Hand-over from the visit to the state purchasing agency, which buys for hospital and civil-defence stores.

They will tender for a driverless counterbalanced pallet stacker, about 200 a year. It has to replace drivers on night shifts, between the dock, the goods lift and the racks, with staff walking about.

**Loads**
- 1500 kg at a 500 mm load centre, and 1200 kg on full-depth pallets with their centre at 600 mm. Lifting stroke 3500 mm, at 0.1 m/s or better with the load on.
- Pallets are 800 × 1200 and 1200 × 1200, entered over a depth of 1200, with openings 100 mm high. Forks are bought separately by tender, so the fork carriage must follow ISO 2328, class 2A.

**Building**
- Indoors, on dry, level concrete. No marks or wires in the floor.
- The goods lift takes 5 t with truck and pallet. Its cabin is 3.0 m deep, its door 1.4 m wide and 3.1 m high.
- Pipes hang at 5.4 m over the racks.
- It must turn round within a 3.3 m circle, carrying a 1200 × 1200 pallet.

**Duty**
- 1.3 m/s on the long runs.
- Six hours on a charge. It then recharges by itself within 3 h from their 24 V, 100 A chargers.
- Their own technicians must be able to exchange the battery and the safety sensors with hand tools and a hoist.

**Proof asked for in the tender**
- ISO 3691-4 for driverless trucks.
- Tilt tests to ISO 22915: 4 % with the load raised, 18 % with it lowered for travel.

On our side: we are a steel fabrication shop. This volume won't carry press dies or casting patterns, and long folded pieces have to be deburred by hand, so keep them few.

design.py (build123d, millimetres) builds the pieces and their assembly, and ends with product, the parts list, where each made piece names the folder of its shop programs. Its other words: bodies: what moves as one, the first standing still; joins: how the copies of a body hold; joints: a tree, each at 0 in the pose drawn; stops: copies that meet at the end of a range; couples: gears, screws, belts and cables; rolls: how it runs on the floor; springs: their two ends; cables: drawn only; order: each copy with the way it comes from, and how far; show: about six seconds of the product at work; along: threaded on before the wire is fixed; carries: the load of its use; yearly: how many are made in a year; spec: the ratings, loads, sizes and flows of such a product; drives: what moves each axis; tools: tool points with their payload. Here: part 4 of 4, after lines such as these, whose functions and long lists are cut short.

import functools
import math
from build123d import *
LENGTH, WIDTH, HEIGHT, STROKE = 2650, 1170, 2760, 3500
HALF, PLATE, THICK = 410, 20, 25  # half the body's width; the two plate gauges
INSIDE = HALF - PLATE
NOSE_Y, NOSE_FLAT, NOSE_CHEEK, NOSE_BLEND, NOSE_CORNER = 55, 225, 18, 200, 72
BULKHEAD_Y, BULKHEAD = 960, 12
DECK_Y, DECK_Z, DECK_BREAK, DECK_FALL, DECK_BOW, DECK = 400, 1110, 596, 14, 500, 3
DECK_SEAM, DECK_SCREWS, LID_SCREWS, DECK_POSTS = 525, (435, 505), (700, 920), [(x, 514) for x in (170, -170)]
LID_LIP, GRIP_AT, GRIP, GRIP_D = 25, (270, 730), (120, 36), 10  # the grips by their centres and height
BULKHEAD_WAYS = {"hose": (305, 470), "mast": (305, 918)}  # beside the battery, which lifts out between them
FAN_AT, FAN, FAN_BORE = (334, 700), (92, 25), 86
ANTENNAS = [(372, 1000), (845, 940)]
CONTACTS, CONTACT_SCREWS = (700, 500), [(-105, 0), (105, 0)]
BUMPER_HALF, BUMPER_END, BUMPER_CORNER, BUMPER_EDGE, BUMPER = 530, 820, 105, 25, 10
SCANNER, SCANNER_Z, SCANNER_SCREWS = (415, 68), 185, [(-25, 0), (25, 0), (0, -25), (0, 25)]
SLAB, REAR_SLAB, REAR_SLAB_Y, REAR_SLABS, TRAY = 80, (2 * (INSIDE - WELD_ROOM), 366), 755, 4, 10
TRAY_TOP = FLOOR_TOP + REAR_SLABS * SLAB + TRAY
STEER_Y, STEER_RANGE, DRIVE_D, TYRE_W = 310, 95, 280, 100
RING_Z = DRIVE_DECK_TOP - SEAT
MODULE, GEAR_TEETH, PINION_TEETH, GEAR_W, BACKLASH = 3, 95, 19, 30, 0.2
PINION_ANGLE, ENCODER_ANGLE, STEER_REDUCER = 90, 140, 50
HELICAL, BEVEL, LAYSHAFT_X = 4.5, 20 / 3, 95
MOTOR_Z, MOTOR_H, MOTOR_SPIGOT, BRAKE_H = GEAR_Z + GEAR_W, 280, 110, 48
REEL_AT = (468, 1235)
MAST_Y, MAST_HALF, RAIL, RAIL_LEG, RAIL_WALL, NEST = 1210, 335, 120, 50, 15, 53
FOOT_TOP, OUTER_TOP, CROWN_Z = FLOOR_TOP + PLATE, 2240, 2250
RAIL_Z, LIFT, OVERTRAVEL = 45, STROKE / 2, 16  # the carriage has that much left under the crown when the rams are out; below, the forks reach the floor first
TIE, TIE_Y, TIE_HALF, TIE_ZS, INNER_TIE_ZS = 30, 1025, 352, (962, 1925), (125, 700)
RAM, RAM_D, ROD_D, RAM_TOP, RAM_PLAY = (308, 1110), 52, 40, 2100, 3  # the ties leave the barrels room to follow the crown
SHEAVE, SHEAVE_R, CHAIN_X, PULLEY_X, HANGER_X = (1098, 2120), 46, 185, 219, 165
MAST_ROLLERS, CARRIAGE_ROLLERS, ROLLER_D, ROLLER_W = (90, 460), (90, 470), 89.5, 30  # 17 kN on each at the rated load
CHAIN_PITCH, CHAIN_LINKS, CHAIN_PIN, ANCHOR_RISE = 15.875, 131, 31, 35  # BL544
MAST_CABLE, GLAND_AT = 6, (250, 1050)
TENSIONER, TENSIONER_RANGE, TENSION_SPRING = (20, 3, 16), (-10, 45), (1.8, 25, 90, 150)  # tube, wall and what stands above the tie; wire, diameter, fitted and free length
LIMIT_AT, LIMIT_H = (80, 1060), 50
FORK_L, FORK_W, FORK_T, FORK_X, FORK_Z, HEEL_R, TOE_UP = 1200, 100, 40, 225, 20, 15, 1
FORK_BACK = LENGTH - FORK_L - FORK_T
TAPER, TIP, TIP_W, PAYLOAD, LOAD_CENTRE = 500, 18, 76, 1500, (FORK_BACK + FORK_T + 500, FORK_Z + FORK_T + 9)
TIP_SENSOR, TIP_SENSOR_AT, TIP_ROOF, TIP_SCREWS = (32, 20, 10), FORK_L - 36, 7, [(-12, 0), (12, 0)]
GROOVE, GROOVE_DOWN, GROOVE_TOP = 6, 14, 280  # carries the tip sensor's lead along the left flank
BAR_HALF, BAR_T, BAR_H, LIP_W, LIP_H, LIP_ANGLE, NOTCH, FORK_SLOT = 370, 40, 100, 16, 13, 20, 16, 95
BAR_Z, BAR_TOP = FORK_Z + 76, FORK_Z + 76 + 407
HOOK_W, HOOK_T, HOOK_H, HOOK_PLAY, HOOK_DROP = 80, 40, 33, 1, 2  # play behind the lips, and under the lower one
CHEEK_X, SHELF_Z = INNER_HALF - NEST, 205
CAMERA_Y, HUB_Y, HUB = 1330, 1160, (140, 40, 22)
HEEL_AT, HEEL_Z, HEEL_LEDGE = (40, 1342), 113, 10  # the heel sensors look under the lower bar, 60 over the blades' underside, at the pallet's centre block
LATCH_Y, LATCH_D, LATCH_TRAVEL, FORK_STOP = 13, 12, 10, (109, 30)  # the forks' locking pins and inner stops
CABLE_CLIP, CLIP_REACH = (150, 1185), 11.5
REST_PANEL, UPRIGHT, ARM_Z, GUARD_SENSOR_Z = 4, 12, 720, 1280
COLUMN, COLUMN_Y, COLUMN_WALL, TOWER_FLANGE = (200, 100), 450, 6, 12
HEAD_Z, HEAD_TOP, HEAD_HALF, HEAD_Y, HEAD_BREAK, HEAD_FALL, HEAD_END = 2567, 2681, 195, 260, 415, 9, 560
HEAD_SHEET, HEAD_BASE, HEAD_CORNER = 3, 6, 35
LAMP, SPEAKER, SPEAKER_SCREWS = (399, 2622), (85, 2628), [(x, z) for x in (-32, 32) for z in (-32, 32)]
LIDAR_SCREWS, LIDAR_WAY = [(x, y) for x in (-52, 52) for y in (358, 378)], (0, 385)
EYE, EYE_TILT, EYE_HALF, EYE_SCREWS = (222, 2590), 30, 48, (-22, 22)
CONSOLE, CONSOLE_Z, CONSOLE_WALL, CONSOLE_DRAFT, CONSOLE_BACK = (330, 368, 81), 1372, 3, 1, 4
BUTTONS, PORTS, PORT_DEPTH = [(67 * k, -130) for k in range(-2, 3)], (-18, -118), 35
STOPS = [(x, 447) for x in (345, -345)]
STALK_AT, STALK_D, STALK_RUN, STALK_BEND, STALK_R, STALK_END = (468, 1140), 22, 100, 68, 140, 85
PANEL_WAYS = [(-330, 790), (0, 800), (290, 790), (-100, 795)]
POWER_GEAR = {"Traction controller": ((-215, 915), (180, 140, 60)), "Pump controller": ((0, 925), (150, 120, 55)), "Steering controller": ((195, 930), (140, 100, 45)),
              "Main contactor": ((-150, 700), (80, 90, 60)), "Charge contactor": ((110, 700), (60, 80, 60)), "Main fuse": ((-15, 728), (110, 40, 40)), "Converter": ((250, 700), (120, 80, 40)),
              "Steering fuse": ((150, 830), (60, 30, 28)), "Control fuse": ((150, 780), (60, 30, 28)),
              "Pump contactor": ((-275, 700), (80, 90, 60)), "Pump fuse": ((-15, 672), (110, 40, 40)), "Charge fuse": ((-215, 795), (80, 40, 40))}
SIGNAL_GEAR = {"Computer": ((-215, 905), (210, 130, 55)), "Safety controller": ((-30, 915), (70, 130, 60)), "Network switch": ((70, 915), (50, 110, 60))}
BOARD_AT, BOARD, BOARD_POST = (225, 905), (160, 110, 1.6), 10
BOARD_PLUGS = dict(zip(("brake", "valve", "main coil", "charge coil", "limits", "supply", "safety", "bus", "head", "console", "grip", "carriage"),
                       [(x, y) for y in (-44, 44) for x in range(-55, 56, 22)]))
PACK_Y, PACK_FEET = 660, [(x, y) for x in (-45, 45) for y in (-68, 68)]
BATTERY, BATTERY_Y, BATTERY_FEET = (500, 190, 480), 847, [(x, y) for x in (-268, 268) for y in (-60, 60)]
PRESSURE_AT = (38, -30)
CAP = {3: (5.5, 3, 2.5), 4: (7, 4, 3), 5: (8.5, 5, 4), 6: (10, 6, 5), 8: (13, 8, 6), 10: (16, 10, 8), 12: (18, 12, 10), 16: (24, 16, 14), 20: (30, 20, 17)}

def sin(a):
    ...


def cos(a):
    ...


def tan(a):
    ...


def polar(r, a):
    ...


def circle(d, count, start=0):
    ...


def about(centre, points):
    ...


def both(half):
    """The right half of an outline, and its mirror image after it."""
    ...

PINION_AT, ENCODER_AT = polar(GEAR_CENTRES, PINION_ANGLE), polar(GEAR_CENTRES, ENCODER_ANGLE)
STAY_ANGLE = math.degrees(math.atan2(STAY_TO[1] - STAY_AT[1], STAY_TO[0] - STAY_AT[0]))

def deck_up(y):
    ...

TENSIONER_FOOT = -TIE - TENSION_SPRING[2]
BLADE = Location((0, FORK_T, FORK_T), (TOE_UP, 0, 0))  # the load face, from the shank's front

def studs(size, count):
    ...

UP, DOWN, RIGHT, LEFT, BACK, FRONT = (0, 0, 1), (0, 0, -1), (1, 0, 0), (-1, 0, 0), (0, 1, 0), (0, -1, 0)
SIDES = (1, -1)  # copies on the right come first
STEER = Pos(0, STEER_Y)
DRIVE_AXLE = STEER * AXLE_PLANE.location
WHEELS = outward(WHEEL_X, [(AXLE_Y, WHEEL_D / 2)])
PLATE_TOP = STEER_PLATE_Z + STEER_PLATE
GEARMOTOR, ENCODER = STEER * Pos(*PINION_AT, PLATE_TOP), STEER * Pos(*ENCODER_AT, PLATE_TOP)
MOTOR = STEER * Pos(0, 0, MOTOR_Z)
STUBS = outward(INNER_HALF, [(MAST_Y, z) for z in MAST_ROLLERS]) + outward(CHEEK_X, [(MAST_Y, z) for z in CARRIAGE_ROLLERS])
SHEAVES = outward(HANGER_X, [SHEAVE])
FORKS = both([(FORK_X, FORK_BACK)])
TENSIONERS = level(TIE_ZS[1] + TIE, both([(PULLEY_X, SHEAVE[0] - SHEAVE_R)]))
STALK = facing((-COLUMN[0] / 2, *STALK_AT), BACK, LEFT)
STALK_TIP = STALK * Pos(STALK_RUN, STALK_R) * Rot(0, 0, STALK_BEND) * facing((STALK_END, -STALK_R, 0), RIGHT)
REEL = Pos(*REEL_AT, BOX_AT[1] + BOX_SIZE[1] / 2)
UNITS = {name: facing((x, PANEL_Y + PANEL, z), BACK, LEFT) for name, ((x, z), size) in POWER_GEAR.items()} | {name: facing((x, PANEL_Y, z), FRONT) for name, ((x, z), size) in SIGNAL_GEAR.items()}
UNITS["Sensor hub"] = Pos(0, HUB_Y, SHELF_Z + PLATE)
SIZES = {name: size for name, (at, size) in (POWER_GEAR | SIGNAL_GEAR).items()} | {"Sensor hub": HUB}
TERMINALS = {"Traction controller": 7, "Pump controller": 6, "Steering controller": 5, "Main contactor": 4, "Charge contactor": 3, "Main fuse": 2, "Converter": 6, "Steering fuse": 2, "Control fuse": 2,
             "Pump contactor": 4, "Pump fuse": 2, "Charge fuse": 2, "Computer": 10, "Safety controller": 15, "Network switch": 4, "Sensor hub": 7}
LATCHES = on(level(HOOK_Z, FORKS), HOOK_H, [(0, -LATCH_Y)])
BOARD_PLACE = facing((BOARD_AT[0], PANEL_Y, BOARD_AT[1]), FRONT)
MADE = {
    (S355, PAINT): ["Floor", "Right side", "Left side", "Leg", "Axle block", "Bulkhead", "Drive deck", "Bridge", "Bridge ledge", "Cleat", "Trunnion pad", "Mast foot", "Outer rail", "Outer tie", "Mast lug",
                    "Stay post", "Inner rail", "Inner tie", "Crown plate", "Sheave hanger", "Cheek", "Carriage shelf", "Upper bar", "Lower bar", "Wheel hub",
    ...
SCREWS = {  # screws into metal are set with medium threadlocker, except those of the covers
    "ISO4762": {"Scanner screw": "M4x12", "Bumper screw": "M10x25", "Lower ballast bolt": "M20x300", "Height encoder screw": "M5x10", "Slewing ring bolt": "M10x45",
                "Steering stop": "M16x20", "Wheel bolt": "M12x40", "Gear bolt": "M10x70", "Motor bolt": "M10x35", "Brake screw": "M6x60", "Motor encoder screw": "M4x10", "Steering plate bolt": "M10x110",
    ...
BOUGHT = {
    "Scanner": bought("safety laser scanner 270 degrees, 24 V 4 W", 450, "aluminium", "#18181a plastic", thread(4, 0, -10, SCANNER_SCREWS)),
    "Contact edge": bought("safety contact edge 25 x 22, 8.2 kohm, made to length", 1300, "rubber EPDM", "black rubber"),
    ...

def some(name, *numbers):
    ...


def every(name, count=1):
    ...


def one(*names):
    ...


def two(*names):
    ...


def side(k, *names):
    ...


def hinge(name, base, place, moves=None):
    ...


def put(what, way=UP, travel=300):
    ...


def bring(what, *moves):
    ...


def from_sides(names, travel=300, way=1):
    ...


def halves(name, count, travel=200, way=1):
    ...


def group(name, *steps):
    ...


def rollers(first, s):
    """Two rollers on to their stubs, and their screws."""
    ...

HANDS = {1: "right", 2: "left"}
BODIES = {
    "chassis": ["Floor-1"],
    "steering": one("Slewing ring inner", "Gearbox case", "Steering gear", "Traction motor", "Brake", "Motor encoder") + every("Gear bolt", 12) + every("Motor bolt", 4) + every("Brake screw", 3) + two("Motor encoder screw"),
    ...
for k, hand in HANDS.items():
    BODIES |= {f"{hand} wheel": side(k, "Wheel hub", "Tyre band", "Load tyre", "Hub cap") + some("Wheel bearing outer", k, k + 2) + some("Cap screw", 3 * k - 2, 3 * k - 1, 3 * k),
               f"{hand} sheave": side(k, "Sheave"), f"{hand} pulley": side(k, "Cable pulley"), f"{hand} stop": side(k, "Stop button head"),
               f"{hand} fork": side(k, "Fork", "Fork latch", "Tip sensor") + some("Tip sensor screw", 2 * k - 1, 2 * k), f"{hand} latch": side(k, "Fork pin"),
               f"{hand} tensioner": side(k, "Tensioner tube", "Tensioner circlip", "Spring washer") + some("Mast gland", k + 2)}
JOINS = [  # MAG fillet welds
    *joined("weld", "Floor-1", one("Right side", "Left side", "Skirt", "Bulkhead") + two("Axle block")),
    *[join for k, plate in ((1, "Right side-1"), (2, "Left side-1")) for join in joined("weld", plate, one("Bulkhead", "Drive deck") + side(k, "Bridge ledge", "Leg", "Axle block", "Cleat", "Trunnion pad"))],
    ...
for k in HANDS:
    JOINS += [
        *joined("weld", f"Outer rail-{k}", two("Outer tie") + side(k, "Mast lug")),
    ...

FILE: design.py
FORK_RANGE = [FORK_STOP[0] + CAP[10][0] / 2 + HOOK_W / 2 - FORK_X, BAR_HALF - HOOK_W / 2 - FORK_X]  # set by hand, from the stop screw to the backrest
JOINTS = [
    hinge("steering", "chassis", STEER * Pos(0, 0, RING_Z)) | {"range": [-STEER_RANGE, STEER_RANGE]},
    hinge("traction", "steering", DRIVE_AXLE, "drive wheel"),
    hinge("layshaft", "steering", STEER * Pos(LAYSHAFT_X, 0, 300)),
    hinge("traction rotor", "steering", MOTOR),
    hinge("steering pinion", "chassis", GEARMOTOR), hinge("steering rotor", "chassis", GEARMOTOR), hinge("angle pinion", "chassis", ENCODER),
    {"name": "lift", "type": "slide", "on": "chassis", "moves": "inner mast", "at": [0, MAST_Y, RAIL_Z], "axis": UP, "range": [0, LIFT]},
    {"name": "carriage", "type": "slide", "on": "inner mast", "moves": "carriage", "at": [0, MAST_Y, CARRIAGE_ROLLERS[0]], "axis": UP, "range": [0, LIFT]},
    *[hinge(f"roller {k}", "inner mast" if k <= 4 else "carriage", place) for k, place in enumerate(STUBS, 1)],
]
for k, hand in HANDS.items():
    JOINTS += [hinge(f"{hand} wheel", "chassis", WHEELS[k - 1]), hinge(f"{hand} sheave", "inner mast", SHEAVES[k - 1]), hinge(f"{hand} pulley", "inner mast", SHEAVES[k - 1]),
               {"name": f"{hand} stop", "type": "slide", "on": "chassis", "moves": f"{hand} stop", "at": [*STOPS[k - 1], DECK_Z], "axis": UP, "range": [-5, 0], "holds_by": side(k, "Stop button head", "Stop button")},
               {"name": f"{hand} fork", "type": "slide", "on": "carriage", "moves": f"{hand} fork", "at": [*FORKS[k - 1], BAR_TOP], "axis": (SIDES[k - 1], 0, 0), "range": FORK_RANGE,
                "after": {f"{hand} latch": LATCH_TRAVEL}, "holds_by": [f"Fork pin-{k}", "Upper bar-1"]},
               {"name": f"{hand} latch", "type": "slide", "on": f"{hand} fork", "moves": f"{hand} latch", "at": list(LATCHES[k - 1].position), "axis": UP, "range": [0, LATCH_TRAVEL],
                "holds_by": side(k, "Fork pin", "Fork latch")},
               {"name": f"{hand} tensioner", "type": "slide", "on": "chassis", "moves": f"{hand} tensioner", "at": list(TENSIONERS[k - 1].position), "axis": UP, "range": list(TENSIONER_RANGE),
                "holds_by": "load"}]  # the cable draws it up as the chain wears

COUPLES = [
    {"follows": "layshaft", "drive": "traction", "ratio": BEVEL, "between": one("Gearbox layshaft", "Gearbox output"), "unit": True},
    {"follows": "traction rotor", "drive": "layshaft", "ratio": -HELICAL, "between": one("Gearbox input", "Gearbox layshaft"), "unit": True},
    {"follows": "steering pinion", "drive": "steering", "ratio": -GEAR_TEETH / PINION_TEETH, "between": one("Steering pinion", "Steering gear")},
    {"follows": "angle pinion", "drive": "steering", "ratio": -GEAR_TEETH / PINION_TEETH, "between": one("Encoder pinion", "Steering gear")},
    {"follows": "steering rotor", "drive": "steering pinion", "ratio": STEER_REDUCER, "between": one("Steering rotor", "Steering output"), "unit": True},
    {"follows": "carriage", "drive": "lift", "ratio": 1, "cable": True},  # the two lift chains
]


def lead(d, finish, *points):
    """A cable along straight runs, bent at three diameters; a fourth value names the body that carries a point."""
    spots, through = [Vector(*p[:3]) for p in points], []
    ways = [(b - a).normalized() for a, b in zip(spots, spots[1:])]
    for p, spot, before, after in zip(points, spots, ways[:1] + ways, ways + ways[-1:]):
        back = 3 * d * tan(before.get_angle(after) / 2)
        for at, way in [(spot - before * back, before), (spot + after * back, after)] if back > 0.5 else [(spot, after)]:
            through.append([p[3] if len(p) > 3 else "chassis", [round(v, 1) for v in at], [round(v, 3) for v in way]])
    return {"d": d, "finish": finish, "through": through}


def off(name, k, y):
    """From terminal k of a unit on the panel, or from a plug of the board, out to the level y."""
    place = BOARD_PLACE * Pos(*BOARD_PLUGS[k], BOARD_POST + BOARD[2]) if name == "IO board" else UNITS[name] * Pos(*studs(SIZES[name], TERMINALS[name])[k], SIZES[name][2] + 10)
    x, start, z = place.position
    return [(x, start, z), (x, y, z)]


def onto(name, k, y):
    return off(name, k, y)[::-1]


def patch(d, finish, y, first, second):
    return lead(d, finish, *off(*first, y), *onto(*second, y))


def bundled(centre, k, pitch=7.5):
    """Place k of a bundle of cables: one in the middle, six round it, and twelve round those."""
    return about(centre, [(0, 0)] + circle(2 * pitch, 6) + circle(4 * pitch, 12, 15))[k]


def wall(centre, k, y0, y1, pitch=7.5):
    x, z = bundled(centre, k, pitch)
    return [(x, y0, z), (x, y1, z)]


def riser(k, z0, z1=985):
    x, y = bundled((0, COLUMN_Y), k, 11)
    return [(x, y, z0), (x, y, z1)]


def carried(body, *points):
    return [(*p, body) for p in points]


def reeved(x, z0, z1):
    """Up from the outer mast, over the axis of the sheaves, and down to the carriage."""
    y, z = SHEAVE
    return [["chassis", [x, y - SHEAVE_R, z0], UP], ["inner mast", [x, y - SHEAVE_R, z], UP], ["inner mast", [x, y, z + SHEAVE_R], BACK], ["inner mast", [x, y + SHEAVE_R, z], DOWN],
            ["carriage", [x, y + SHEAVE_R, z1], DOWN]]


def mast_lead(s, before, after):
    """A cable for drag chains, rated to bend at 7.5 diameters: through the fixed gland, round a slack loop, through the tensioner and over the pulley."""
    x, (y, z), (way_x, way_z), (u, v), loop = s * PULLEY_X, SHEAVE, BULKHEAD_WAYS["mast"], GLAND_AT, TIE_ZS[0] + TIE + 55
    low = lead(MAST_CABLE, SHEATH, *before, (s * way_x, BULKHEAD_Y + 20, way_z), (s * u, v, way_z), (s * u, v, loop), (s * (u + 60), v, loop + 30), (s * (u + 60), v, loop + 80), (x, y - SHEAVE_R, loop + 115),
               *carried(f"{HANDS[1 if s > 0 else 2]} tensioner", *[(x, y - SHEAVE_R, TIE_ZS[1] + TIE + h) for h in (TENSIONER_FOOT - 40, TENSIONER[2])]))
    high = lead(MAST_CABLE, SHEATH, *carried("carriage", (x, y + SHEAVE_R, 355), (x, y + SHEAVE_R, 305), (s * 206, CABLE_CLIP[1], 275), *[(s * (CABLE_CLIP[0] + u), CABLE_CLIP[1], SHELF_Z + PLATE + 4.7) for u in (28, -28)], *after))
    return low | {"through": low["through"] + reeved(x, 0, 0)[1:-1] + high["through"]}


def tip_lead(k):
    """Along the fork's groove and up its shank, then in a loop that lets the fork slide."""
    s, fork, x = SIDES[k], Pos(*FORKS[k], FORK_Z), (GROOVE - FORK_W) / 2
    blade_way = [BLADE * Pos(*p, -GROOVE_DOWN) for p in ((0, TIP_SENSOR_AT - TIP_SENSOR[1] / 2), (0, FORK_L - 110), (x, FORK_L - 110 + x), (x, -GROOVE_DOWN))]
    shank_way = [Pos(x, FORK_T - GROOVE_DOWN, GROOVE_TOP - 20), Pos(x - 25, FORK_T - GROOVE_DOWN, GROOVE_TOP + 5), Pos(x - 25, -BAR_T / 2, GROOVE_TOP + 20)]
    return lead(4, SHEATH, *carried(f"{HANDS[k + 1]} fork", *[tuple((fork * p).position) for p in blade_way + shank_way]),
                *carried("carriage", (s * 110, FORK_BACK - BAR_T / 2, 210), (s * 85, FORK_BACK - BAR_T / 2, 335), (s * 85, 1280, 335), *hub(3 - k)))


def hub(k):
    x, y = about((0, HUB_Y), studs(HUB, TERMINALS["Sensor hub"]))[k]
    return [(x, y, 312 if k == 6 else 285), (x, y, SHELF_Z + PLATE + HUB[2] + 10)]


# Supply rails
# Travel, 24 V, 420 A peak, 70 mm2: from the battery's 640 A plug through the main fuse (355 A, slow) and the main contactor (400 A) to the traction controller (350 A peak) and,
# by a 60 A fuse and 10 mm2, the steering controller (70 A peak). Lift, 24 V, 275 A peak, 50 mm2: through the pump fuse (250 A, slow) and the pump contactor (400 A) to the pump controller.
# Charging, 24 V, 100 A, 35 mm2, behind the charge fuse (125 A). The finger-proof socket is wired straight to it, and so wakes a flat battery; its pilot contact bars travel.
# The bare plates alone lie behind the charge contactor, which closes only at the dock.
# Control, 24 V, 12 A, from the converter behind a 20 A fuse, on the battery's negative: computer (with switch, lidar, cameras, display and antennas), IO board, both fans, and the key inputs of the three
# controllers, which charge their capacitors from them before the contactors close. Logic, 3.3 V, 0.1 A, from the board's regulator.
# The console's right-hand button latches, and switches the converter; with it off, all contactors are open, the brake is on and the lowering valve is shut.
# The safety controller reads both stop buttons, both scanners, the contact edge, both fork-tip sensors (by the board's carriage and safety plugs), the grip's enabling switch, the socket's pilot,
# the contactors' mirror contacts, speed and direction from the motor's encoder, the steering angle, the forks' height and the lift pressure.
# It stops by two ways: the controllers' torque-off inputs, and the board's two force-guided relays, which feed both contactors, the brake and the lowering valve.
# It switches the scanners' fields by speed and steering angle, and allows 1.5 m/s only hood first with the forks under 500. Forks first, raised or jogged, it allows 0.3 m/s (ISO 3691-4),
# from which the laden truck stops in 0.1 m. It bars lifting above 155 bar, the rated load; the rating falls to 1350 kg at a 600 centre.
# The board also drives the charge contactor, lamps and speaker, and reads the buttons, the grip's rocker, the mast's limit sensors and the carriage's load sensors.
# The traction and steering controllers read their motors' encoders. The CAN bus runs from the traction controller, which terminates it, by the pump and steering controllers and the computer to the
# board, which terminates its other end; the battery and the safety controller hang on it.
# Glands and clips grip the two mast cables, and a spring keeps each taut. The other cables are tied to the frame every 200 mm and end in lugs or plugs, which aren't drawn
PLUS, MINUS, PHASE, SHEATH = "red plastic", "black rubber", "orange plastic", "#1c1c1e rubber"
TRACTION, PUMP, STEERING, MAIN, CHARGE, FUSE, CONVERTER, STEERING_FUSE, CONTROL_FUSE, PUMP_MAIN, PUMP_FUSE, CHARGE_FUSE = POWER_GEAR
COMPUTER, SAFETY, SWITCH = SIGNAL_GEAR
IO, (LEFT_WAY, MIDDLE_WAY, RIGHT_WAY, SAFETY_WAY), MAST_WAYS, HOSE_WAYS = "IO board", PANEL_WAYS, both([BULKHEAD_WAYS["mast"]]), both([BULKHEAD_WAYS["hose"]])
PLUG_Y, PLUG_Z, PACK_TOP = BATTERY_Y - BATTERY[1] / 2 + 10, TRAY_TOP + BATTERY[2] + 17, TRAY_TOP + 170
CHAIN_END = ANCHOR_RISE + CHAIN_PIN + 2 * CHAIN_PITCH
IN_STALK = [tuple(p.position) for p in (STALK_TIP, *[STALK * Pos(STALK_RUN, STALK_R) * Pos(*polar(STALK_R + 1, a - 90)) for a in range(60, 0, -17)])]
CABLES = [
    lead(14, PLUS, (20, PLUG_Y, PLUG_Z), (20, 718, PLUG_Z), *onto(FUSE, 0, 718)), patch(14, PLUS, 690, (FUSE, 1), (MAIN, 0)), patch(14, PLUS, 690, (MAIN, 2), (TRACTION, 1)),
    lead(14, MINUS, (-45, PLUG_Y, PLUG_Z), (-45, 718, PLUG_Z), *onto(TRACTION, 0, 700)),
    lead(12, PLUS, (45, PLUG_Y, PLUG_Z), (45, 722, PLUG_Z), *onto(PUMP_FUSE, 0, 704)), patch(12, PLUS, 712, (PUMP_FUSE, 1), (PUMP_MAIN, 0)), patch(12, PLUS, 726, (PUMP_MAIN, 2), (PUMP, 4)),
    lead(12, MINUS, (-20, PLUG_Y, PLUG_Z), (-20, 720, PLUG_Z), *onto(PUMP, 3, 676)),
    patch(7, PLUS, 706, (TRACTION, 1), (STEERING_FUSE, 1)), patch(7, PLUS, 654, (STEERING_FUSE, 0), (STEERING, 3)), patch(7, MINUS, 664, (TRACTION, 0), (STEERING, 2)),
    patch(7, PLUS, 668, (FUSE, 1), (CONTROL_FUSE, 1)), patch(4, PLUS, 640, (CONTROL_FUSE, 0), (CONVERTER, 3)), patch(4, MINUS, 650, (STEERING, 2), (CONVERTER, 2)),
    *[lead(12, colour, *off(PUMP, k, y), (30 * (2 - k), y, 760), (x, y, 720), (x, PACK_Y, 650), (x, PACK_Y, PACK_TOP + 5)) for colour, k, x, y in ((PLUS, 2, -265, 706), (MINUS, 1, -225, 738))],
    patch(10, PLUS, 676, (CHARGE_FUSE, 0), (FUSE, 0)), patch(10, PLUS, 694, (CHARGE, 2), (CHARGE_FUSE, 1)),
    lead(10, PLUS, (-HALF, CONTACTS[0] + 7, CONTACTS[1]), (-345, CONTACTS[0] + 7, CONTACTS[1]), (-345, 735, 622), (130, 735, 622), *onto(CHARGE, 0, 690)),
    lead(10, MINUS, (-HALF, CONTACTS[0] - 7, CONTACTS[1]), (-330, CONTACTS[0] - 7, CONTACTS[1]), (-330, 722, 745), *onto(TRACTION, 0, 722)),
    lead(10, PLUS, (INSIDE - 30, 675, 820), (240, 675, 820), *onto(CHARGE_FUSE, 1, 680)), lead(10, MINUS, (INSIDE - 30, 685, 850), (240, 685, 850), *onto(PUMP, 3, 685)),
    lead(4, SHEATH, (INSIDE - 30, 650, 835), (320, 650, 835), *wall(RIGHT_WAY, 5, 650, 412), *onto(SAFETY, 13, 412)),  # the socket's pilot
    patch(4, PLUS, 656, (CONVERTER, 5), (STEERING, 4)), lead(5, SHEATH, *off(SAFETY, 11, 472), *wall(SAFETY_WAY, 0, 472, 670), *onto(TRACTION, 6, 670)),  # key feed; torque off
    patch(6, SHEATH, 660, (STEERING, 4), (PUMP, 5)), patch(6, SHEATH, 664, (PUMP, 5), (TRACTION, 6)),  # both, from controller to controller
    lead(4, SHEATH, *off(SAFETY, 12, 478), *wall(SAFETY_WAY, 4, 478, 658), *onto(MAIN, 3, 658)), patch(4, SHEATH, 658, (MAIN, 3), (PUMP_MAIN, 3)),  # mirror contacts
    lead(4, SHEATH, (PRESSURE_AT[0], PACK_Y + PRESSURE_AT[1], PACK_TOP + 25), (PRESSURE_AT[0], PACK_Y + PRESSURE_AT[1], 630), (-70, 652, 640), *wall(SAFETY_WAY, 1, 652, 466), *onto(SAFETY, 10, 466)),
    lead(4, SHEATH, *off(CONVERTER, 0, 660), (345, 720, 742), (360, 880, 742), (360, BULKHEAD_Y - BULKHEAD - FAN[1], 742)),
    lead(4, SHEATH, *off(CONVERTER, 1, 672), (0, 672, 755), (-345, 700, 755), (-360, 880, 742), (-360, BULKHEAD_Y - BULKHEAD - FAN[1], 742)),
    *[lead(10, PHASE, *off(TRACTION, 2 + k, 676 + 12 * k), *wall(MIDDLE_WAY, 1 + 2 * k, 676 + 12 * k, 440 - 12 * k, 9), (12 - 12 * k, 440 - 12 * k, 975), (12 - 12 * k, 370, 975),
           *carried("steering", (28 - 28 * k, STEER_Y - 102, 900), (28 - 28 * k, STEER_Y - 102, MOTOR_Z + 267))) for k in range(3)],
    lead(5, SHEATH, *off(TRACTION, 5, 665), *wall(LEFT_WAY, 0, 665, 410), (-30, 410, 950), (-30, 370, 950), *carried("steering", (-12, STEER_Y - 12, 890), (-12, STEER_Y - 12, MOTOR_Z + MOTOR_H + BRAKE_H + 32))),
    lead(5, SHEATH, *off(SAFETY, 6, 400), (-40, 400, 960), (-40, 365, 960), *carried("steering", (-20, STEER_Y, 890), (-20, STEER_Y, MOTOR_Z + MOTOR_H + BRAKE_H + 32))),
    lead(5, SHEATH, *off(IO, "brake", 410), (30, 410, 950), (30, 370, 950), *carried("steering", (25, STEER_Y - 42, 890), (25, STEER_Y - 42, MOTOR_Z + MOTOR_H + BRAKE_H))),
    lead(8, PHASE, *off(STEERING, 1, 655), *wall(RIGHT_WAY, 0, 655, 530), (70, 530, 740), (15, 530, 740)),
    lead(5, SHEATH, *off(STEERING, 0, 645), *wall(RIGHT_WAY, 3, 645, 545), (70, 530, 720), (15, 530, 720)),
    lead(5, SHEATH, *off(SAFETY, 7, 425), (ENCODER_AT[0], STEER_Y + ENCODER_AT[1], 700), (ENCODER_AT[0], STEER_Y + ENCODER_AT[1], PLATE_TOP + 62)),
    lead(6, SHEATH, *off(CONVERTER, 0, 650), *wall(RIGHT_WAY, 6, 650, 525), *onto(IO, "supply", 525)),
    lead(6, SHEATH, *off(CONVERTER, 1, 662), (0, 662, 745), *wall(LEFT_WAY, 5, 662, 475), *onto(COMPUTER, 0, 475)),
    lead(5, SHEATH, *off(IO, "main coil", 515), *wall(RIGHT_WAY, 9, 515, 648), (-150, 660, 755), *onto(MAIN, 1, 660)), patch(5, SHEATH, 666, (MAIN, 1), (PUMP_MAIN, 1)),
    lead(5, SHEATH, *off(IO, "charge coil", 505), *wall(RIGHT_WAY, 11, 505, 668), *onto(CHARGE, 1, 668)),
    lead(5, SHEATH, *off(IO, "valve", 495), *wall(RIGHT_WAY, 13, 495, 640), (60, 645, 750), (0, PACK_Y - 10, 650), (0, PACK_Y - 24, 625), (0, PACK_Y - 24, PACK_TOP + 25)),
    patch(7, SHEATH, 462, (IO, "safety"), (SAFETY, 5)), patch(6, SHEATH, 470, (COMPUTER, 9), (SWITCH, 0)), patch(5, SHEATH, 452, (COMPUTER, 8), (IO, "bus")), patch(5, SHEATH, 444, (COMPUTER, 8), (SAFETY, 14)),
    lead(5, SHEATH, *off(COMPUTER, 4, 440), *wall(RIGHT_WAY, 8, 440, 700), *onto(STEERING, 0, 700)), patch(5, SHEATH, 656, (STEERING, 0), (PUMP, 0)), patch(5, SHEATH, 730, (PUMP, 0), (TRACTION, 5)),
    lead(5, SHEATH, (34, PLUG_Y, PLUG_Z + 8), (34, 735, PLUG_Z + 8), *onto(PUMP, 0, 700)),
    lead(5, SHEATH, (REEL_AT[0] - 52, REEL_AT[1], 571), (372, REEL_AT[1], 571), (372, 1010, 571), *wall(HOSE_WAYS[0], 2, 985, 900, 14), (335, 800, 640), *wall(RIGHT_WAY, 4, 720, 418), *onto(SAFETY, 8, 418)),
    lead(5, SHEATH, (0, BUMPER_EDGE, 63), (0, 42, 63), (0, 48, 87), (0, 88, 87), (-195, 120, 200), (-188, 135, 420), (-185, 200, 690), (-150, 380, 760), *onto(SAFETY, 1, 430)),
    lead(5, SHEATH, (LIMIT_AT[0], LIMIT_AT[1] - 12, FOOT_TOP + 40), (LIMIT_AT[0], 1015, FOOT_TOP + 40), (170, 1000, 800), *wall(MAST_WAYS[0], 4, 1000, 712), *wall(RIGHT_WAY, 15, 712, 535), *onto(IO, "limits", 535)),
    lead(5, SHEATH, (LIMIT_AT[0], LIMIT_AT[1] - 12, TIE_ZS[1] - 40), (LIMIT_AT[0], 1010, TIE_ZS[1] - 40), (LIMIT_AT[0], 990, 930), *wall(MAST_WAYS[0], 3, 990, 722), *wall(RIGHT_WAY, 16, 722, 528), *onto(IO, "limits", 528)),
    mast_lead(1, [*off(IO, "carriage", 475), *wall(RIGHT_WAY, 18, 475, 735), *wall(MAST_WAYS[0], 0, 735, 0)[:1]], [(110, CABLE_CLIP[1], 312), *hub(6)]),
    mast_lead(-1, [*off(COMPUTER, 1, 465), *wall(LEFT_WAY, 3, 465, 740), *wall(MAST_WAYS[1], 0, 740, 0)[:1]], [(-25, 1240, 270), (-25, CAMERA_Y - 28, 255)]),
    lead(6, SHEATH, (0, LIDAR_WAY[1], HEAD_TOP), (0, LIDAR_WAY[1], 2640), *riser(0, 2640), *onto(SWITCH, 2, 440)),
    lead(5, SHEATH, (0, EYE[0] + 14, EYE[1] + 8), (0, 330, EYE[1] + 8), *riser(5, EYE[1] + 8), *onto(COMPUTER, 7, 440)),
    lead(5, SHEATH, (HEAD_HALF - 24, *LAMP), (100, *LAMP), *riser(1, LAMP[1]), *onto(IO, "head", 445)), lead(4, SHEATH, (24 - HEAD_HALF, *LAMP), (-100, *LAMP), (0, 350, 2660), (100, *LAMP), (HEAD_HALF - 24, *LAMP)),
    lead(4, SHEATH, (SPEAKER[0], HEAD_Y + HEAD_SHEET + 34, SPEAKER[1]), (SPEAKER[0], *LAMP), (HEAD_HALF - 24, *LAMP)),
    lead(6, SHEATH, (-25, 363, 1340), (-25, 382, 1340), (-25, 382, 1282), (-25, 430, 1282), *riser(4, 1240), *onto(COMPUTER, 6, 455)),
    lead(5, SHEATH, (0, 351, 1242), (0, 372, 1242), (20, 372, 1278), (20, 425, 1278), *riser(6, 1240), *onto(IO, "console", 435)),
    *[lead(3, SHEATH, (a[0], 351, 1242), (a[0], 364, 1242), (b[0], 364, 1242), (b[0], 351, 1242)) for a, b in zip(BUTTONS, BUTTONS[1:-1])],
    lead(4, SHEATH, (BUTTONS[-1][0], 351, 1242), (BUTTONS[-1][0], 380, 1242), (50, 380, 1255), *wall((25, 1282), 6, 380, 420, 7), *riser(18, 1240), *wall(RIGHT_WAY, 1, 470, 676), *onto(CONVERTER, 4, 676)),
    *[lead(5, SHEATH, (143, 365, CONSOLE_Z + v), (127, 367, CONSOLE_Z + v), *wall((25, 1282), 1 + k, 378, 425, 6), *riser(7 + k, 1240), *onto(SWITCH, 1 + 2 * k, 430)) for k, v in enumerate(PORTS)],
    *[lead(4, SHEATH, *[(x, y + v, z) for x, y, z in (*IN_STALK, (-COLUMN[0] / 2 - 40, *STALK_AT), (-60, *STALK_AT))], *riser(k, 1100), *onto(*end, 428))
      for v, k, end in ((2.5, 3, (IO, "grip")), (-2.5, 12, (SAFETY, 9)))],  # the rocker, and the enabling switch
    lead(1.5, "steel", (*REEL_AT, REEL.position.Z + 128), (*REEL_AT, ARM_Z, "carriage")),
]
for k, s in enumerate(SIDES):
    CABLES += [
        *[{"d": 7, "finish": "blackened steel", "through": reeved(s * CHAIN_X + u, TIE_ZS[1] + TIE + CHAIN_END, SHELF_Z + PLATE + CHAIN_END)} for u in (-7, 0, 7)],  # a lift chain between its end links, as three strands
        lead(16, MINUS, (s * 28, PACK_Y + 28, PACK_TOP), (s * 28, PACK_Y + 28, 640), (s * 312, PACK_Y + 28, 640), (s * 312, 790, 640), *wall(HOSE_WAYS[k], 0, 870, 1003), (s * RAM[0], 1003, FOOT_TOP + 34),
             (s * RAM[0], RAM[1] - RAM_D / 2 - 30, FOOT_TOP + 34)),  # hydraulic hose DN8, without its end fittings
        lead(6, SHEATH, (s * 379, SCANNER[1], 160), (s * 331, SCANNER[1], 160), (s * 313, 124, 160), (s * 204, 130, 330), (s * 204, 138, 420), (s * 200, 180, 700), (s * 160, 400, 780), *onto(SAFETY, 1 + s, 450)),
        lead(5, SHEATH, (s * 338, 447, 1078), (s * 300, 475, 1078), (s * 300, 475, 992), (s * 150, 400, 992), *onto(SAFETY, 4 - k, 400)),
        lead(4, SHEATH, (s * 392, *ANTENNAS[0]), (s * 350, *ANTENNAS[0]), (s * 60, 345, 1002), (-200, 380, 960), *onto(COMPUTER, 3 - k, 420)),
        lead(4, SHEATH, (s * 392, *ANTENNAS[1]), (s * 345, *ANTENNAS[1]), (s * 340, 725, 975), *([(-300, 700, 975)] if s > 0 else []), *wall(LEFT_WAY, 9 + k, 690, 482), *onto(COMPUTER, 5, 482)),
        lead(4, SHEATH, *carried("carriage", (s * HEEL_AT[0], HEEL_AT[1] - 12, HEEL_Z - 25), (s * HEEL_AT[0], 1255, HEEL_Z - 25), (s * HEEL_AT[0], 1255, 285), *hub(4 - 3 * k))), tip_lead(k),
        lead(4, SHEATH, *carried("carriage", (s * 552, 1348, GUARD_SENSOR_Z), (s * 552, 1322, GUARD_SENSOR_Z), (s * 360, 1322, GUARD_SENSOR_Z), (s * 360, 1350, 1200), (s * 360, 1350, 530), (s * 185, 1350, 530),
                                 (s * 185, 1350, 310), *hub(5 - 5 * k))),
    ]

PORT_WAY = (cos(CONSOLE_DRAFT), -sin(CONSOLE_DRAFT), 0)
ORDER = [
    group("frame", put(one("Floor")), put(one("Right side"), RIGHT), put(one("Left side"), LEFT), put(one("Skirt"), FRONT), put(two("Axle block"), UP, 1200), put(one("Bulkhead"), UP, 1200),
          put(one("Drive deck"), UP, 900), put(two("Cleat"), UP, 600), put(two("Bridge ledge")), *from_sides(["Leg", "Trunnion pad"]), put(two("Hood tab"), UP, 1000), put(two("Scanner ledge"), FRONT)),
    put(["@frame"]),
    *from_sides(["Stub axle"]), put(two("Axle set screw"), BACK), bring(every("Large bush", 4), (0, -60, 0), (0, 0, 800)),
    *[bring(side(k, "Small bush"), (-20 * s * sin(NOSE_CHEEK), 20 * cos(NOSE_CHEEK), 0), (0, 0, 1100)) for k, s in enumerate(SIDES, 1)],
]
for k, s in enumerate(SIDES, 1):
    out, back = (s, 0, 0), (-s, 0, 0)
    ORDER += [group(f"wheel {k}", put(side(k, "Wheel hub")), put(side(k, "Tyre band", "Load tyre"), out), put(side(k, "Wheel bearing inner", "Wheel bearing outer"), back), put(side(k, "Bearing spacer"), out),
                    put(side(k + 2, "Wheel bearing inner", "Wheel bearing outer"), out)),
              put([f"@wheel {k}"], out), put(side(k, "Wheel locknut"), out), put(side(k, "Hub cap"), out)]
ORDER += [
    *halves("Cap screw", 6),
    *[bring(some("Side ballast", k, k + 1), (0, 420, 0), (0, 0, 1200)) for k in (1, 3, 5, 7)],
    bring(every("Lower ballast bolt", 4), (0, 0, 380), (0, -600, 0)),
    *[put(some("Rear ballast", k), UP, 1200) for k in range(1, REAR_SLABS + 1)], put(one("Tray"), UP, 900), put(every("Rear ballast bolt", 4), UP, 1200),
    put(two("Steering stop"), DOWN, 500),
    bring(one("Slewing ring outer", "Slewing ring inner"), (0, 0, 50), (0, -600, 0)), bring(every("Slewing ring bolt", 12), (0, 0, 100), (0, -600, 0)),
    group("drive", put(one("Gearbox case", "Gearbox input", "Gearbox layshaft", "Gearbox output")), put(one("Drive rim", "Drive tyre"), LEFT), put(every("Wheel bolt", 5), LEFT)),
    put(["@drive"], DOWN, 500),
    bring(one("Steering gear"), (0, 0, 50), (0, -600, 0)), bring(every("Gear bolt", 12), (0, 0, 100), (0, -600, 0)),
    group("motor", put(one("Traction motor", "Traction rotor")), put(one("Brake", "Brake disc")), put(every("Brake screw", 3)), put(one("Motor encoder", "Motor encoder hub")), put(two("Motor encoder screw"))),
    bring(["@motor"], (0, 0, 130), (0, -600, 0)), bring(every("Motor bolt", 4), (0, 0, 420), (0, -600, 0)),
    bring(every("Steering post", 3), (0, 0, 460), (0, -600, 0)),
    group("steering drive", put(one("Steering plate")), put(one("Steering motor", "Steering rotor", "Steering output")), put(every("Steering motor screw", 4), DOWN), put(one("Steering pinion"), DOWN),
          put(one("Pinion washer"), DOWN), put(one("Pinion screw"), DOWN), put(one("Angle encoder", "Angle encoder shaft")), put(every("Angle encoder screw", 3), DOWN), put(one("Encoder pinion"), DOWN),
          put(one("Encoder washer"), DOWN), put(one("Encoder pinion screw"), DOWN)),
    bring(["@steering drive"], (0, 0, 80), (0, 310, 0), (0, 0, 800)), bring(every("Steering plate bolt", 3), (0, 0, 490), (0, -600, 0)),
    *[put(some("Side ballast", k, k + 1), FRONT, 600) for k in (9, 11, 13, 15, 17)], *[put(some("Top ballast", k, k + 1), FRONT, 600) for k in (1, 3)], put(every("Upper ballast bolt", 4), UP, 800),
    bring(["Large bush-11"], (60, 0, 0), (0, 0, 800)), bring(two("Fan"), (0, -40, 0), (0, 0, 600)), bring(every("Fan screw", 8), (0, -60, 0), (0, 0, 600)),
    put(one("Power pack"), UP, 800), put(every("Tray screw", 4), UP, 800),
    group("panel", put(one("Panel")), put(one(*POWER_GEAR) + some("Large bush", 7, 8, 9, 10), BACK), put(one(*SIGNAL_GEAR) + every("Board standoff", 4), FRONT), put(every("Unit screw", 30), BACK),
          put(some("Unit screw", *range(31, 39)) + one("IO board"), FRONT), put(every("Board screw", 4), FRONT)),
    bring(["@panel"], (0, 0, 5), (0, 170, 0), (0, 0, 600)), bring(every("Panel bolt", 4), (0, 180, 0), (0, 0, 600)),
    bring(one("Charge socket"), (-30, 0, 0), (0, 60, 0), (0, 0, 500)), bring(two("Socket screw"), (-40, 0, 0), (0, 100, 0), (-100, 0, 0), (0, 0, 500)),
    put(one("Charge plates"), LEFT), put(two("Charge plate screw"), LEFT), *from_sides(["Wifi antenna", "Remote antenna"]),
    *[group(f"scanner {k}", put(side(k, "Scanner roof")), put(side(k, "Scanner apron"), DOWN), put(side(k, "Scanner"), DOWN), put(some("Scanner screw", *range(4 * k - 3, 4 * k + 1)))) for k in HANDS],
    *[put([f"@scanner {k}"], (s * cos(45), -sin(45), 0)) for k, s in enumerate(SIDES, 1)], put(every("Roof screw", 6), UP, 1000),
    group("bumper", put(one("Bumper carrier")), put(one("Contact edge"), FRONT, 900)), put(["@bumper"], FRONT, 900), put(every("Bumper screw", 8), DOWN),
    *halves("Box standoff", 4),
    group("right box", put(one("Right box")), put(one("Height encoder")), bring(two("Height encoder screw"), (0, 0, -40), (-200, 0, 0))), put(["@right box"], RIGHT), put(one("Left box"), LEFT), *halves("Box screw", 4),

    group("lidar", put(one("Head lid")), put(one("Lidar")), put(every("Lidar screw", 4)), put(every("Lidar nut", 4), DOWN)),
    group("tower", put(one("Column")), put(one("Tower flange"), DOWN), put(one("Head base")), put(one("Head band"), FRONT), put(one("Stay boss"), RIGHT),
          *from_sides(["Lamp"]), *[bring(side(k, "Lamp nut"), (-40 * s, 0, 0), (0, 0, 200)) for k, s in enumerate(SIDES, 1)], put(one("Speaker")), put(every("Speaker screw", 4), FRONT),
          put(one("Camera bracket"), FRONT), bring(["Small bush-3"], (0, 30, 0), (0, 0, 200)), put(two("Bracket screw"), FRONT), bring(two("Bracket nut"), (0, 30, 0), (0, 0, 200)),
          put(one("Obstacle camera"), FRONT), *from_sides(["Camera screw"]), put(every("Head standoff", 4)), put(["@lidar"]), put(every("Lid screw", 4))),
    put(one("Bridge")), put(every("Bridge bolt", 4) + some("Large bush", 5, 6) + two("Deck standoff")), put(["@tower"]), bring(every("Tower bolt", 4), (0, 0, 120), (0, -600, 0)),

    *[group(f"tensioner {k}", put(side(k, "Tensioner tube")), put(side(k, "Spring washer"), DOWN), put(some("Mast gland", k + 2), DOWN), put(side(k, "Tension spring"))) for k in HANDS],
    group("outer mast", put(one("Mast foot")), put(two("Outer rail"), BACK), put(two("Outer tie"), FRONT), *from_sides(["Mast lug"]), put(one("Right guard", "Left guard", "Stay post"), FRONT),
          put(two("Lift cylinder", "Lift rod"), UP, 2300), put(two("Cylinder screw"), DOWN), put(two("Burst valve") + two("Limit switch"), FRONT), bring(two("Limit switch screw"), (0, 0, 80), (0, -300, 0)),
          bring(some("Limit switch screw", 3, 4), (0, 0, -80), (0, -300, 0)), bring(two("Mast gland"), (0, 0, 30), (0, -300, 0)),
          *[bring([f"@tensioner {k}"], (0, 0, -60), (0, -300, 0)) for k in HANDS], bring(two("Tensioner circlip"), (0, 0, 30), (0, -300, 0)),
          put(two("Anchor nut")), put(two("Chain anchor", "Lift chain"), UP, 400), bring(some("Anchor nut", 5, 6), (0, 0, -120), (0, -300, 0))),
    group("carriage", put(one("Carriage shelf")), *from_sides(["Cheek"]), put(one("Upper bar", "Lower bar"), BACK), put(one("Sensor ledge"), DOWN),
          *[put(some(name, 2 * k + 3, 2 * k + 4), (s, 0, 0)) for name in ("Roller stub", "Roller shim") for k, s in enumerate(SIDES, 1)],
          *[step for k, s in enumerate(SIDES, 1) for step in rollers(2 * k + 3, s)],
          put(some("Anchor nut", 3, 4)), put(some("Chain anchor", 3, 4) + some("Lift chain", 3, 4), UP, 500), put(some("Anchor nut", 7, 8), DOWN),
          put(one("Pallet camera", "Sensor hub") + two("Cable clip"), UP, 400), put(some("Sensor screw", *range(9, 15)) + two("Clip screw", "Fork stop"), UP, 400),
          put(two("Load sensor"), DOWN), put(every("Sensor screw", 4), DOWN)),
    group("inner mast", put(one("Crown plate")), put(two("Inner rail", "Sheave hanger"), DOWN), put(two("Inner tie"), FRONT), put(one("Crown skirt"), FRONT),
          *[put(some("Roller stub", 2 * k - 1, 2 * k) + side(k, "Sheave stub"), (s, 0, 0)) for k, s in enumerate(SIDES, 1)],
          *[step for k, s in enumerate(SIDES, 1) for step in (put(some("Roller shim", 2 * k - 1, 2 * k), (s, 0, 0)), *rollers(2 * k - 1, s))],
          *[bring(side(k, *names), (90 * s, 0, 0), (0, 0, -80), (0, -200, 0)) for names in (("Sheave race", "Sheave"), ("Cable pulley",), ("Sheave circlip",)) for k, s in enumerate(SIDES, 1)],
          put(["@carriage"], DOWN, 600)),
    *[group(f"fork {k}", put(side(k, "Fork")), put(side(k, "Tip sensor"), DOWN), put(some("Tip sensor screw", 2 * k - 1, 2 * k), (0, sin(TOE_UP), -cos(TOE_UP)))) for k in HANDS],
    group("backrest", put(one("Backrest frame")), put(two("Backrest upright"), FRONT), put(one("Backrest panel"), BACK), put(one("Wire arm"), FRONT), put(some("Load sensor", 3, 4), FRONT),
          *[bring(some("Sensor screw", 2 * k + 3, 2 * k + 4), (-60 * s, 0, 0), (0, -200, 0)) for k, s in enumerate(SIDES, 1)]),
    group("mast", put(["@outer mast"]), put(["@inner mast"], UP, 2300), put(two("Rod screw")), put(["@fork 1"], RIGHT), put(["@fork 2"], LEFT), put(two("Fork latch", "Fork pin"), UP, 2000),
          put(["@backrest"], BACK, 1500), *[bring(some("Backrest bolt", 2 * k - 1, 2 * k), (60 * s, 0, 0), (0, 1400, 0)) for k, s in enumerate(SIDES, 1)]),
    # The mast is pinned first, then set plumb by sliding its foot, and bolted last
    put(["@mast"], UP, 2800), *from_sides(["Trunnion pin"]),
    *[bring(side(k, name), (-20 * s, 0, 0), (0, -25, 0), (0, 0, 2000)) for name in ("Trunnion shim", "Trunnion circlip") for k, s in enumerate(SIDES, 1)],
    put(every("Mast washer", 4), UP, 2800), put(every("Mast bolt", 4), UP, 2800),
    group("stay", put(one("Stay")), *[put(side(k, name), (0, -s * cos(STAY_ANGLE), -s * sin(STAY_ANGLE))) for name in ("Stay nut", "Rod end") for k, s in enumerate(SIDES, 1)]),
    bring(["@stay"], (0, 0, 50), (600, 0, 0)), put(["Stay bolt-1"], RIGHT, 600), put(["Stay bolt-2"], LEFT, 800),
    put(one("Console back"), FRONT, 500), put(every("Console bolt", 4) + two("Console bush"), FRONT, 500),

    group("console", put(one("Console")), put(one("Display"), BACK), put(every("Display screw", 4), BACK), put(every("Button", 5), FRONT), put(every("Button nut", 5), BACK),
          put(two("Service port"), PORT_WAY), bring(two("Port nut"), [-25 * v for v in PORT_WAY], (0, 200, 0))),
    put(["@console"], FRONT, 500), bring(two("Console screw"), (0, 0, 60), (0, -500, 0)), bring(some("Console screw", 3, 4), (0, 0, -30), (0, -500, 0)),
    group("stalk", put(one("Stalk")), put(one("Stalk foot"), RIGHT), put(one("Jog grip"), (-cos(STALK_BEND), 0, sin(STALK_BEND)))),
    bring(["@stalk"], (-10, 0, 0), (0, 0, 80), (-600, 0, 0)), put(one("Pendant holder"), LEFT, 600), bring(every("Stalk screw", 3) + two("Holder screw"), (-70, 0, 0), (0, -200, 0), (-600, 0, 0)),
    bring(one("Pendant"), (0, 0, 160), (-600, 0, 0)),
    group("deck", put(one("Deck")), put(two("Stop button", "Stop button head")), put(two("Stop button nut"), DOWN)),
    bring(["@deck"], (0, 102, 0), (0, 0, 250), (1100, 0, 0)), bring(every("Deck screw", 6), (0, 0, 40), (0, 150, 0), (1100, 0, 0)),
    bring(one("Battery"), (0, 0, 720), (1100, 0, 0)), bring(some("Tray screw", 5, 6, 7, 8), (0, 0, 760), (1100, 0, 0)),
    group("lid", put(one("Battery lid")), put(two("Lid grip"), deck_up(GRIP_AT[1])), put(every("Grip screw", 4), [-v for v in deck_up(GRIP_AT[1])])),
    bring(["@lid"], (0, 0, 200), (1100, 0, 0)), bring(some("Deck screw", 7, 8, 9, 10), [60 * v for v in deck_up(LID_SCREWS[0])], (0, 0, 100), (1100, 0, 0)),
    group("hood", put(one("Hood")), *[bring(side(k, "Hood peg"), (-30 * s, 0, 0), (0, 200, 0)) for k, s in enumerate(SIDES, 1)]),
    put(two("Hood sleeve"), FRONT), put(["@hood"], FRONT, 500), put(two("Hood washer"), FRONT), put(two("Hood screw"), FRONT),
]

product = {
    "name": "RMR-FL21503C driverless counterbalanced stacker",
    "yearly": 200,
    "pieces": {name: {"folder": name.lower().replace(" ", "_"), "material": material, "finish": finish} for (material, finish), names in MADE.items() for name in names}
    | {name: {"bought": f"{standard} {size}"} for standard, screws in SCREWS.items() for name, size in screws.items()} | BOUGHT,
    "bodies": BODIES,
    "joins": JOINS,
    "joints": JOINTS,
    "couples": COUPLES,
    "stops": [{"joint": "lift", "at": 0, "between": one("Lift rod", "Lift cylinder")}, {"joint": "lift", "at": LIFT, "between": one("Lift rod", "Lift cylinder")},
              *[{"joint": f"{hand} fork", "at": at, "between": side(k, "Fork", stop)} for k, hand in HANDS.items() for at, stop in zip(FORK_RANGE, ("Fork stop", "Backrest upright"))]],
    "springs": [{"copy": f"Tension spring-{k}", "from": ["chassis", list((place * Pos(0, 0, -TIE)).position)], "to": [f"{HANDS[k]} tensioner", list((place * Pos(0, 0, TENSIONER_FOOT)).position)]}
                for k, place in enumerate(TENSIONERS, 1)],
    "drives": [{"joint": "traction", "by": one("Traction motor", "Traction rotor"), "rated": 220, "peak": 600, "speed": 614, "brake": True},
               {"joint": "steering", "by": one("Steering motor", "Steering rotor"), "rated": 420, "peak": 840, "speed": 45},
               # Both cylinders together, at 160 and 170 bar; the check valve and the shut lowering valve hold the load in place of a brake
               {"joint": "lift", "by": one("Lift cylinder", "Lift rod"), "rated": 40000, "peak": 42700, "speed": 60, "brake": True}],
    "tools": [{"on": "Fork-1", "at": [0, *LOAD_CENTRE], "payload_kg": PAYLOAD}],
    "rolls": {"along": BACK, "wheels": [["traction", "Drive tyre-1"], ["right wheel", "Load tyre-1"], ["left wheel", "Load tyre-2"]], "driven_by": "traction"},
    "cables": CABLES,
    "order": ORDER,
    "show": [{"move": {"traction": -300}, "seconds": 1.2}, {"move": {"lift": LIFT}, "seconds": 2}, {"move": {"steering": 90}, "seconds": 0.8}, {"move": {"steering": 0}, "seconds": 0.6},
             {"move": {"lift": 0, "traction": 0}, "seconds": 1.8}],
    "carries": [{"on": two("Fork"), "newtons": PAYLOAD * 9.81}],
    "spec": {"size": [WIDTH, LENGTH, HEIGHT], "grams": 2800000, "volts": 24, "run_hours": 6,
             "loads": [{"on": f"Fork-{k}", "newtons": PAYLOAD * 9.81 / 2, "way": DOWN, "at": [s * FORK_X, *LOAD_CENTRE]} for k, s in enumerate(SIDES, 1)]},
}
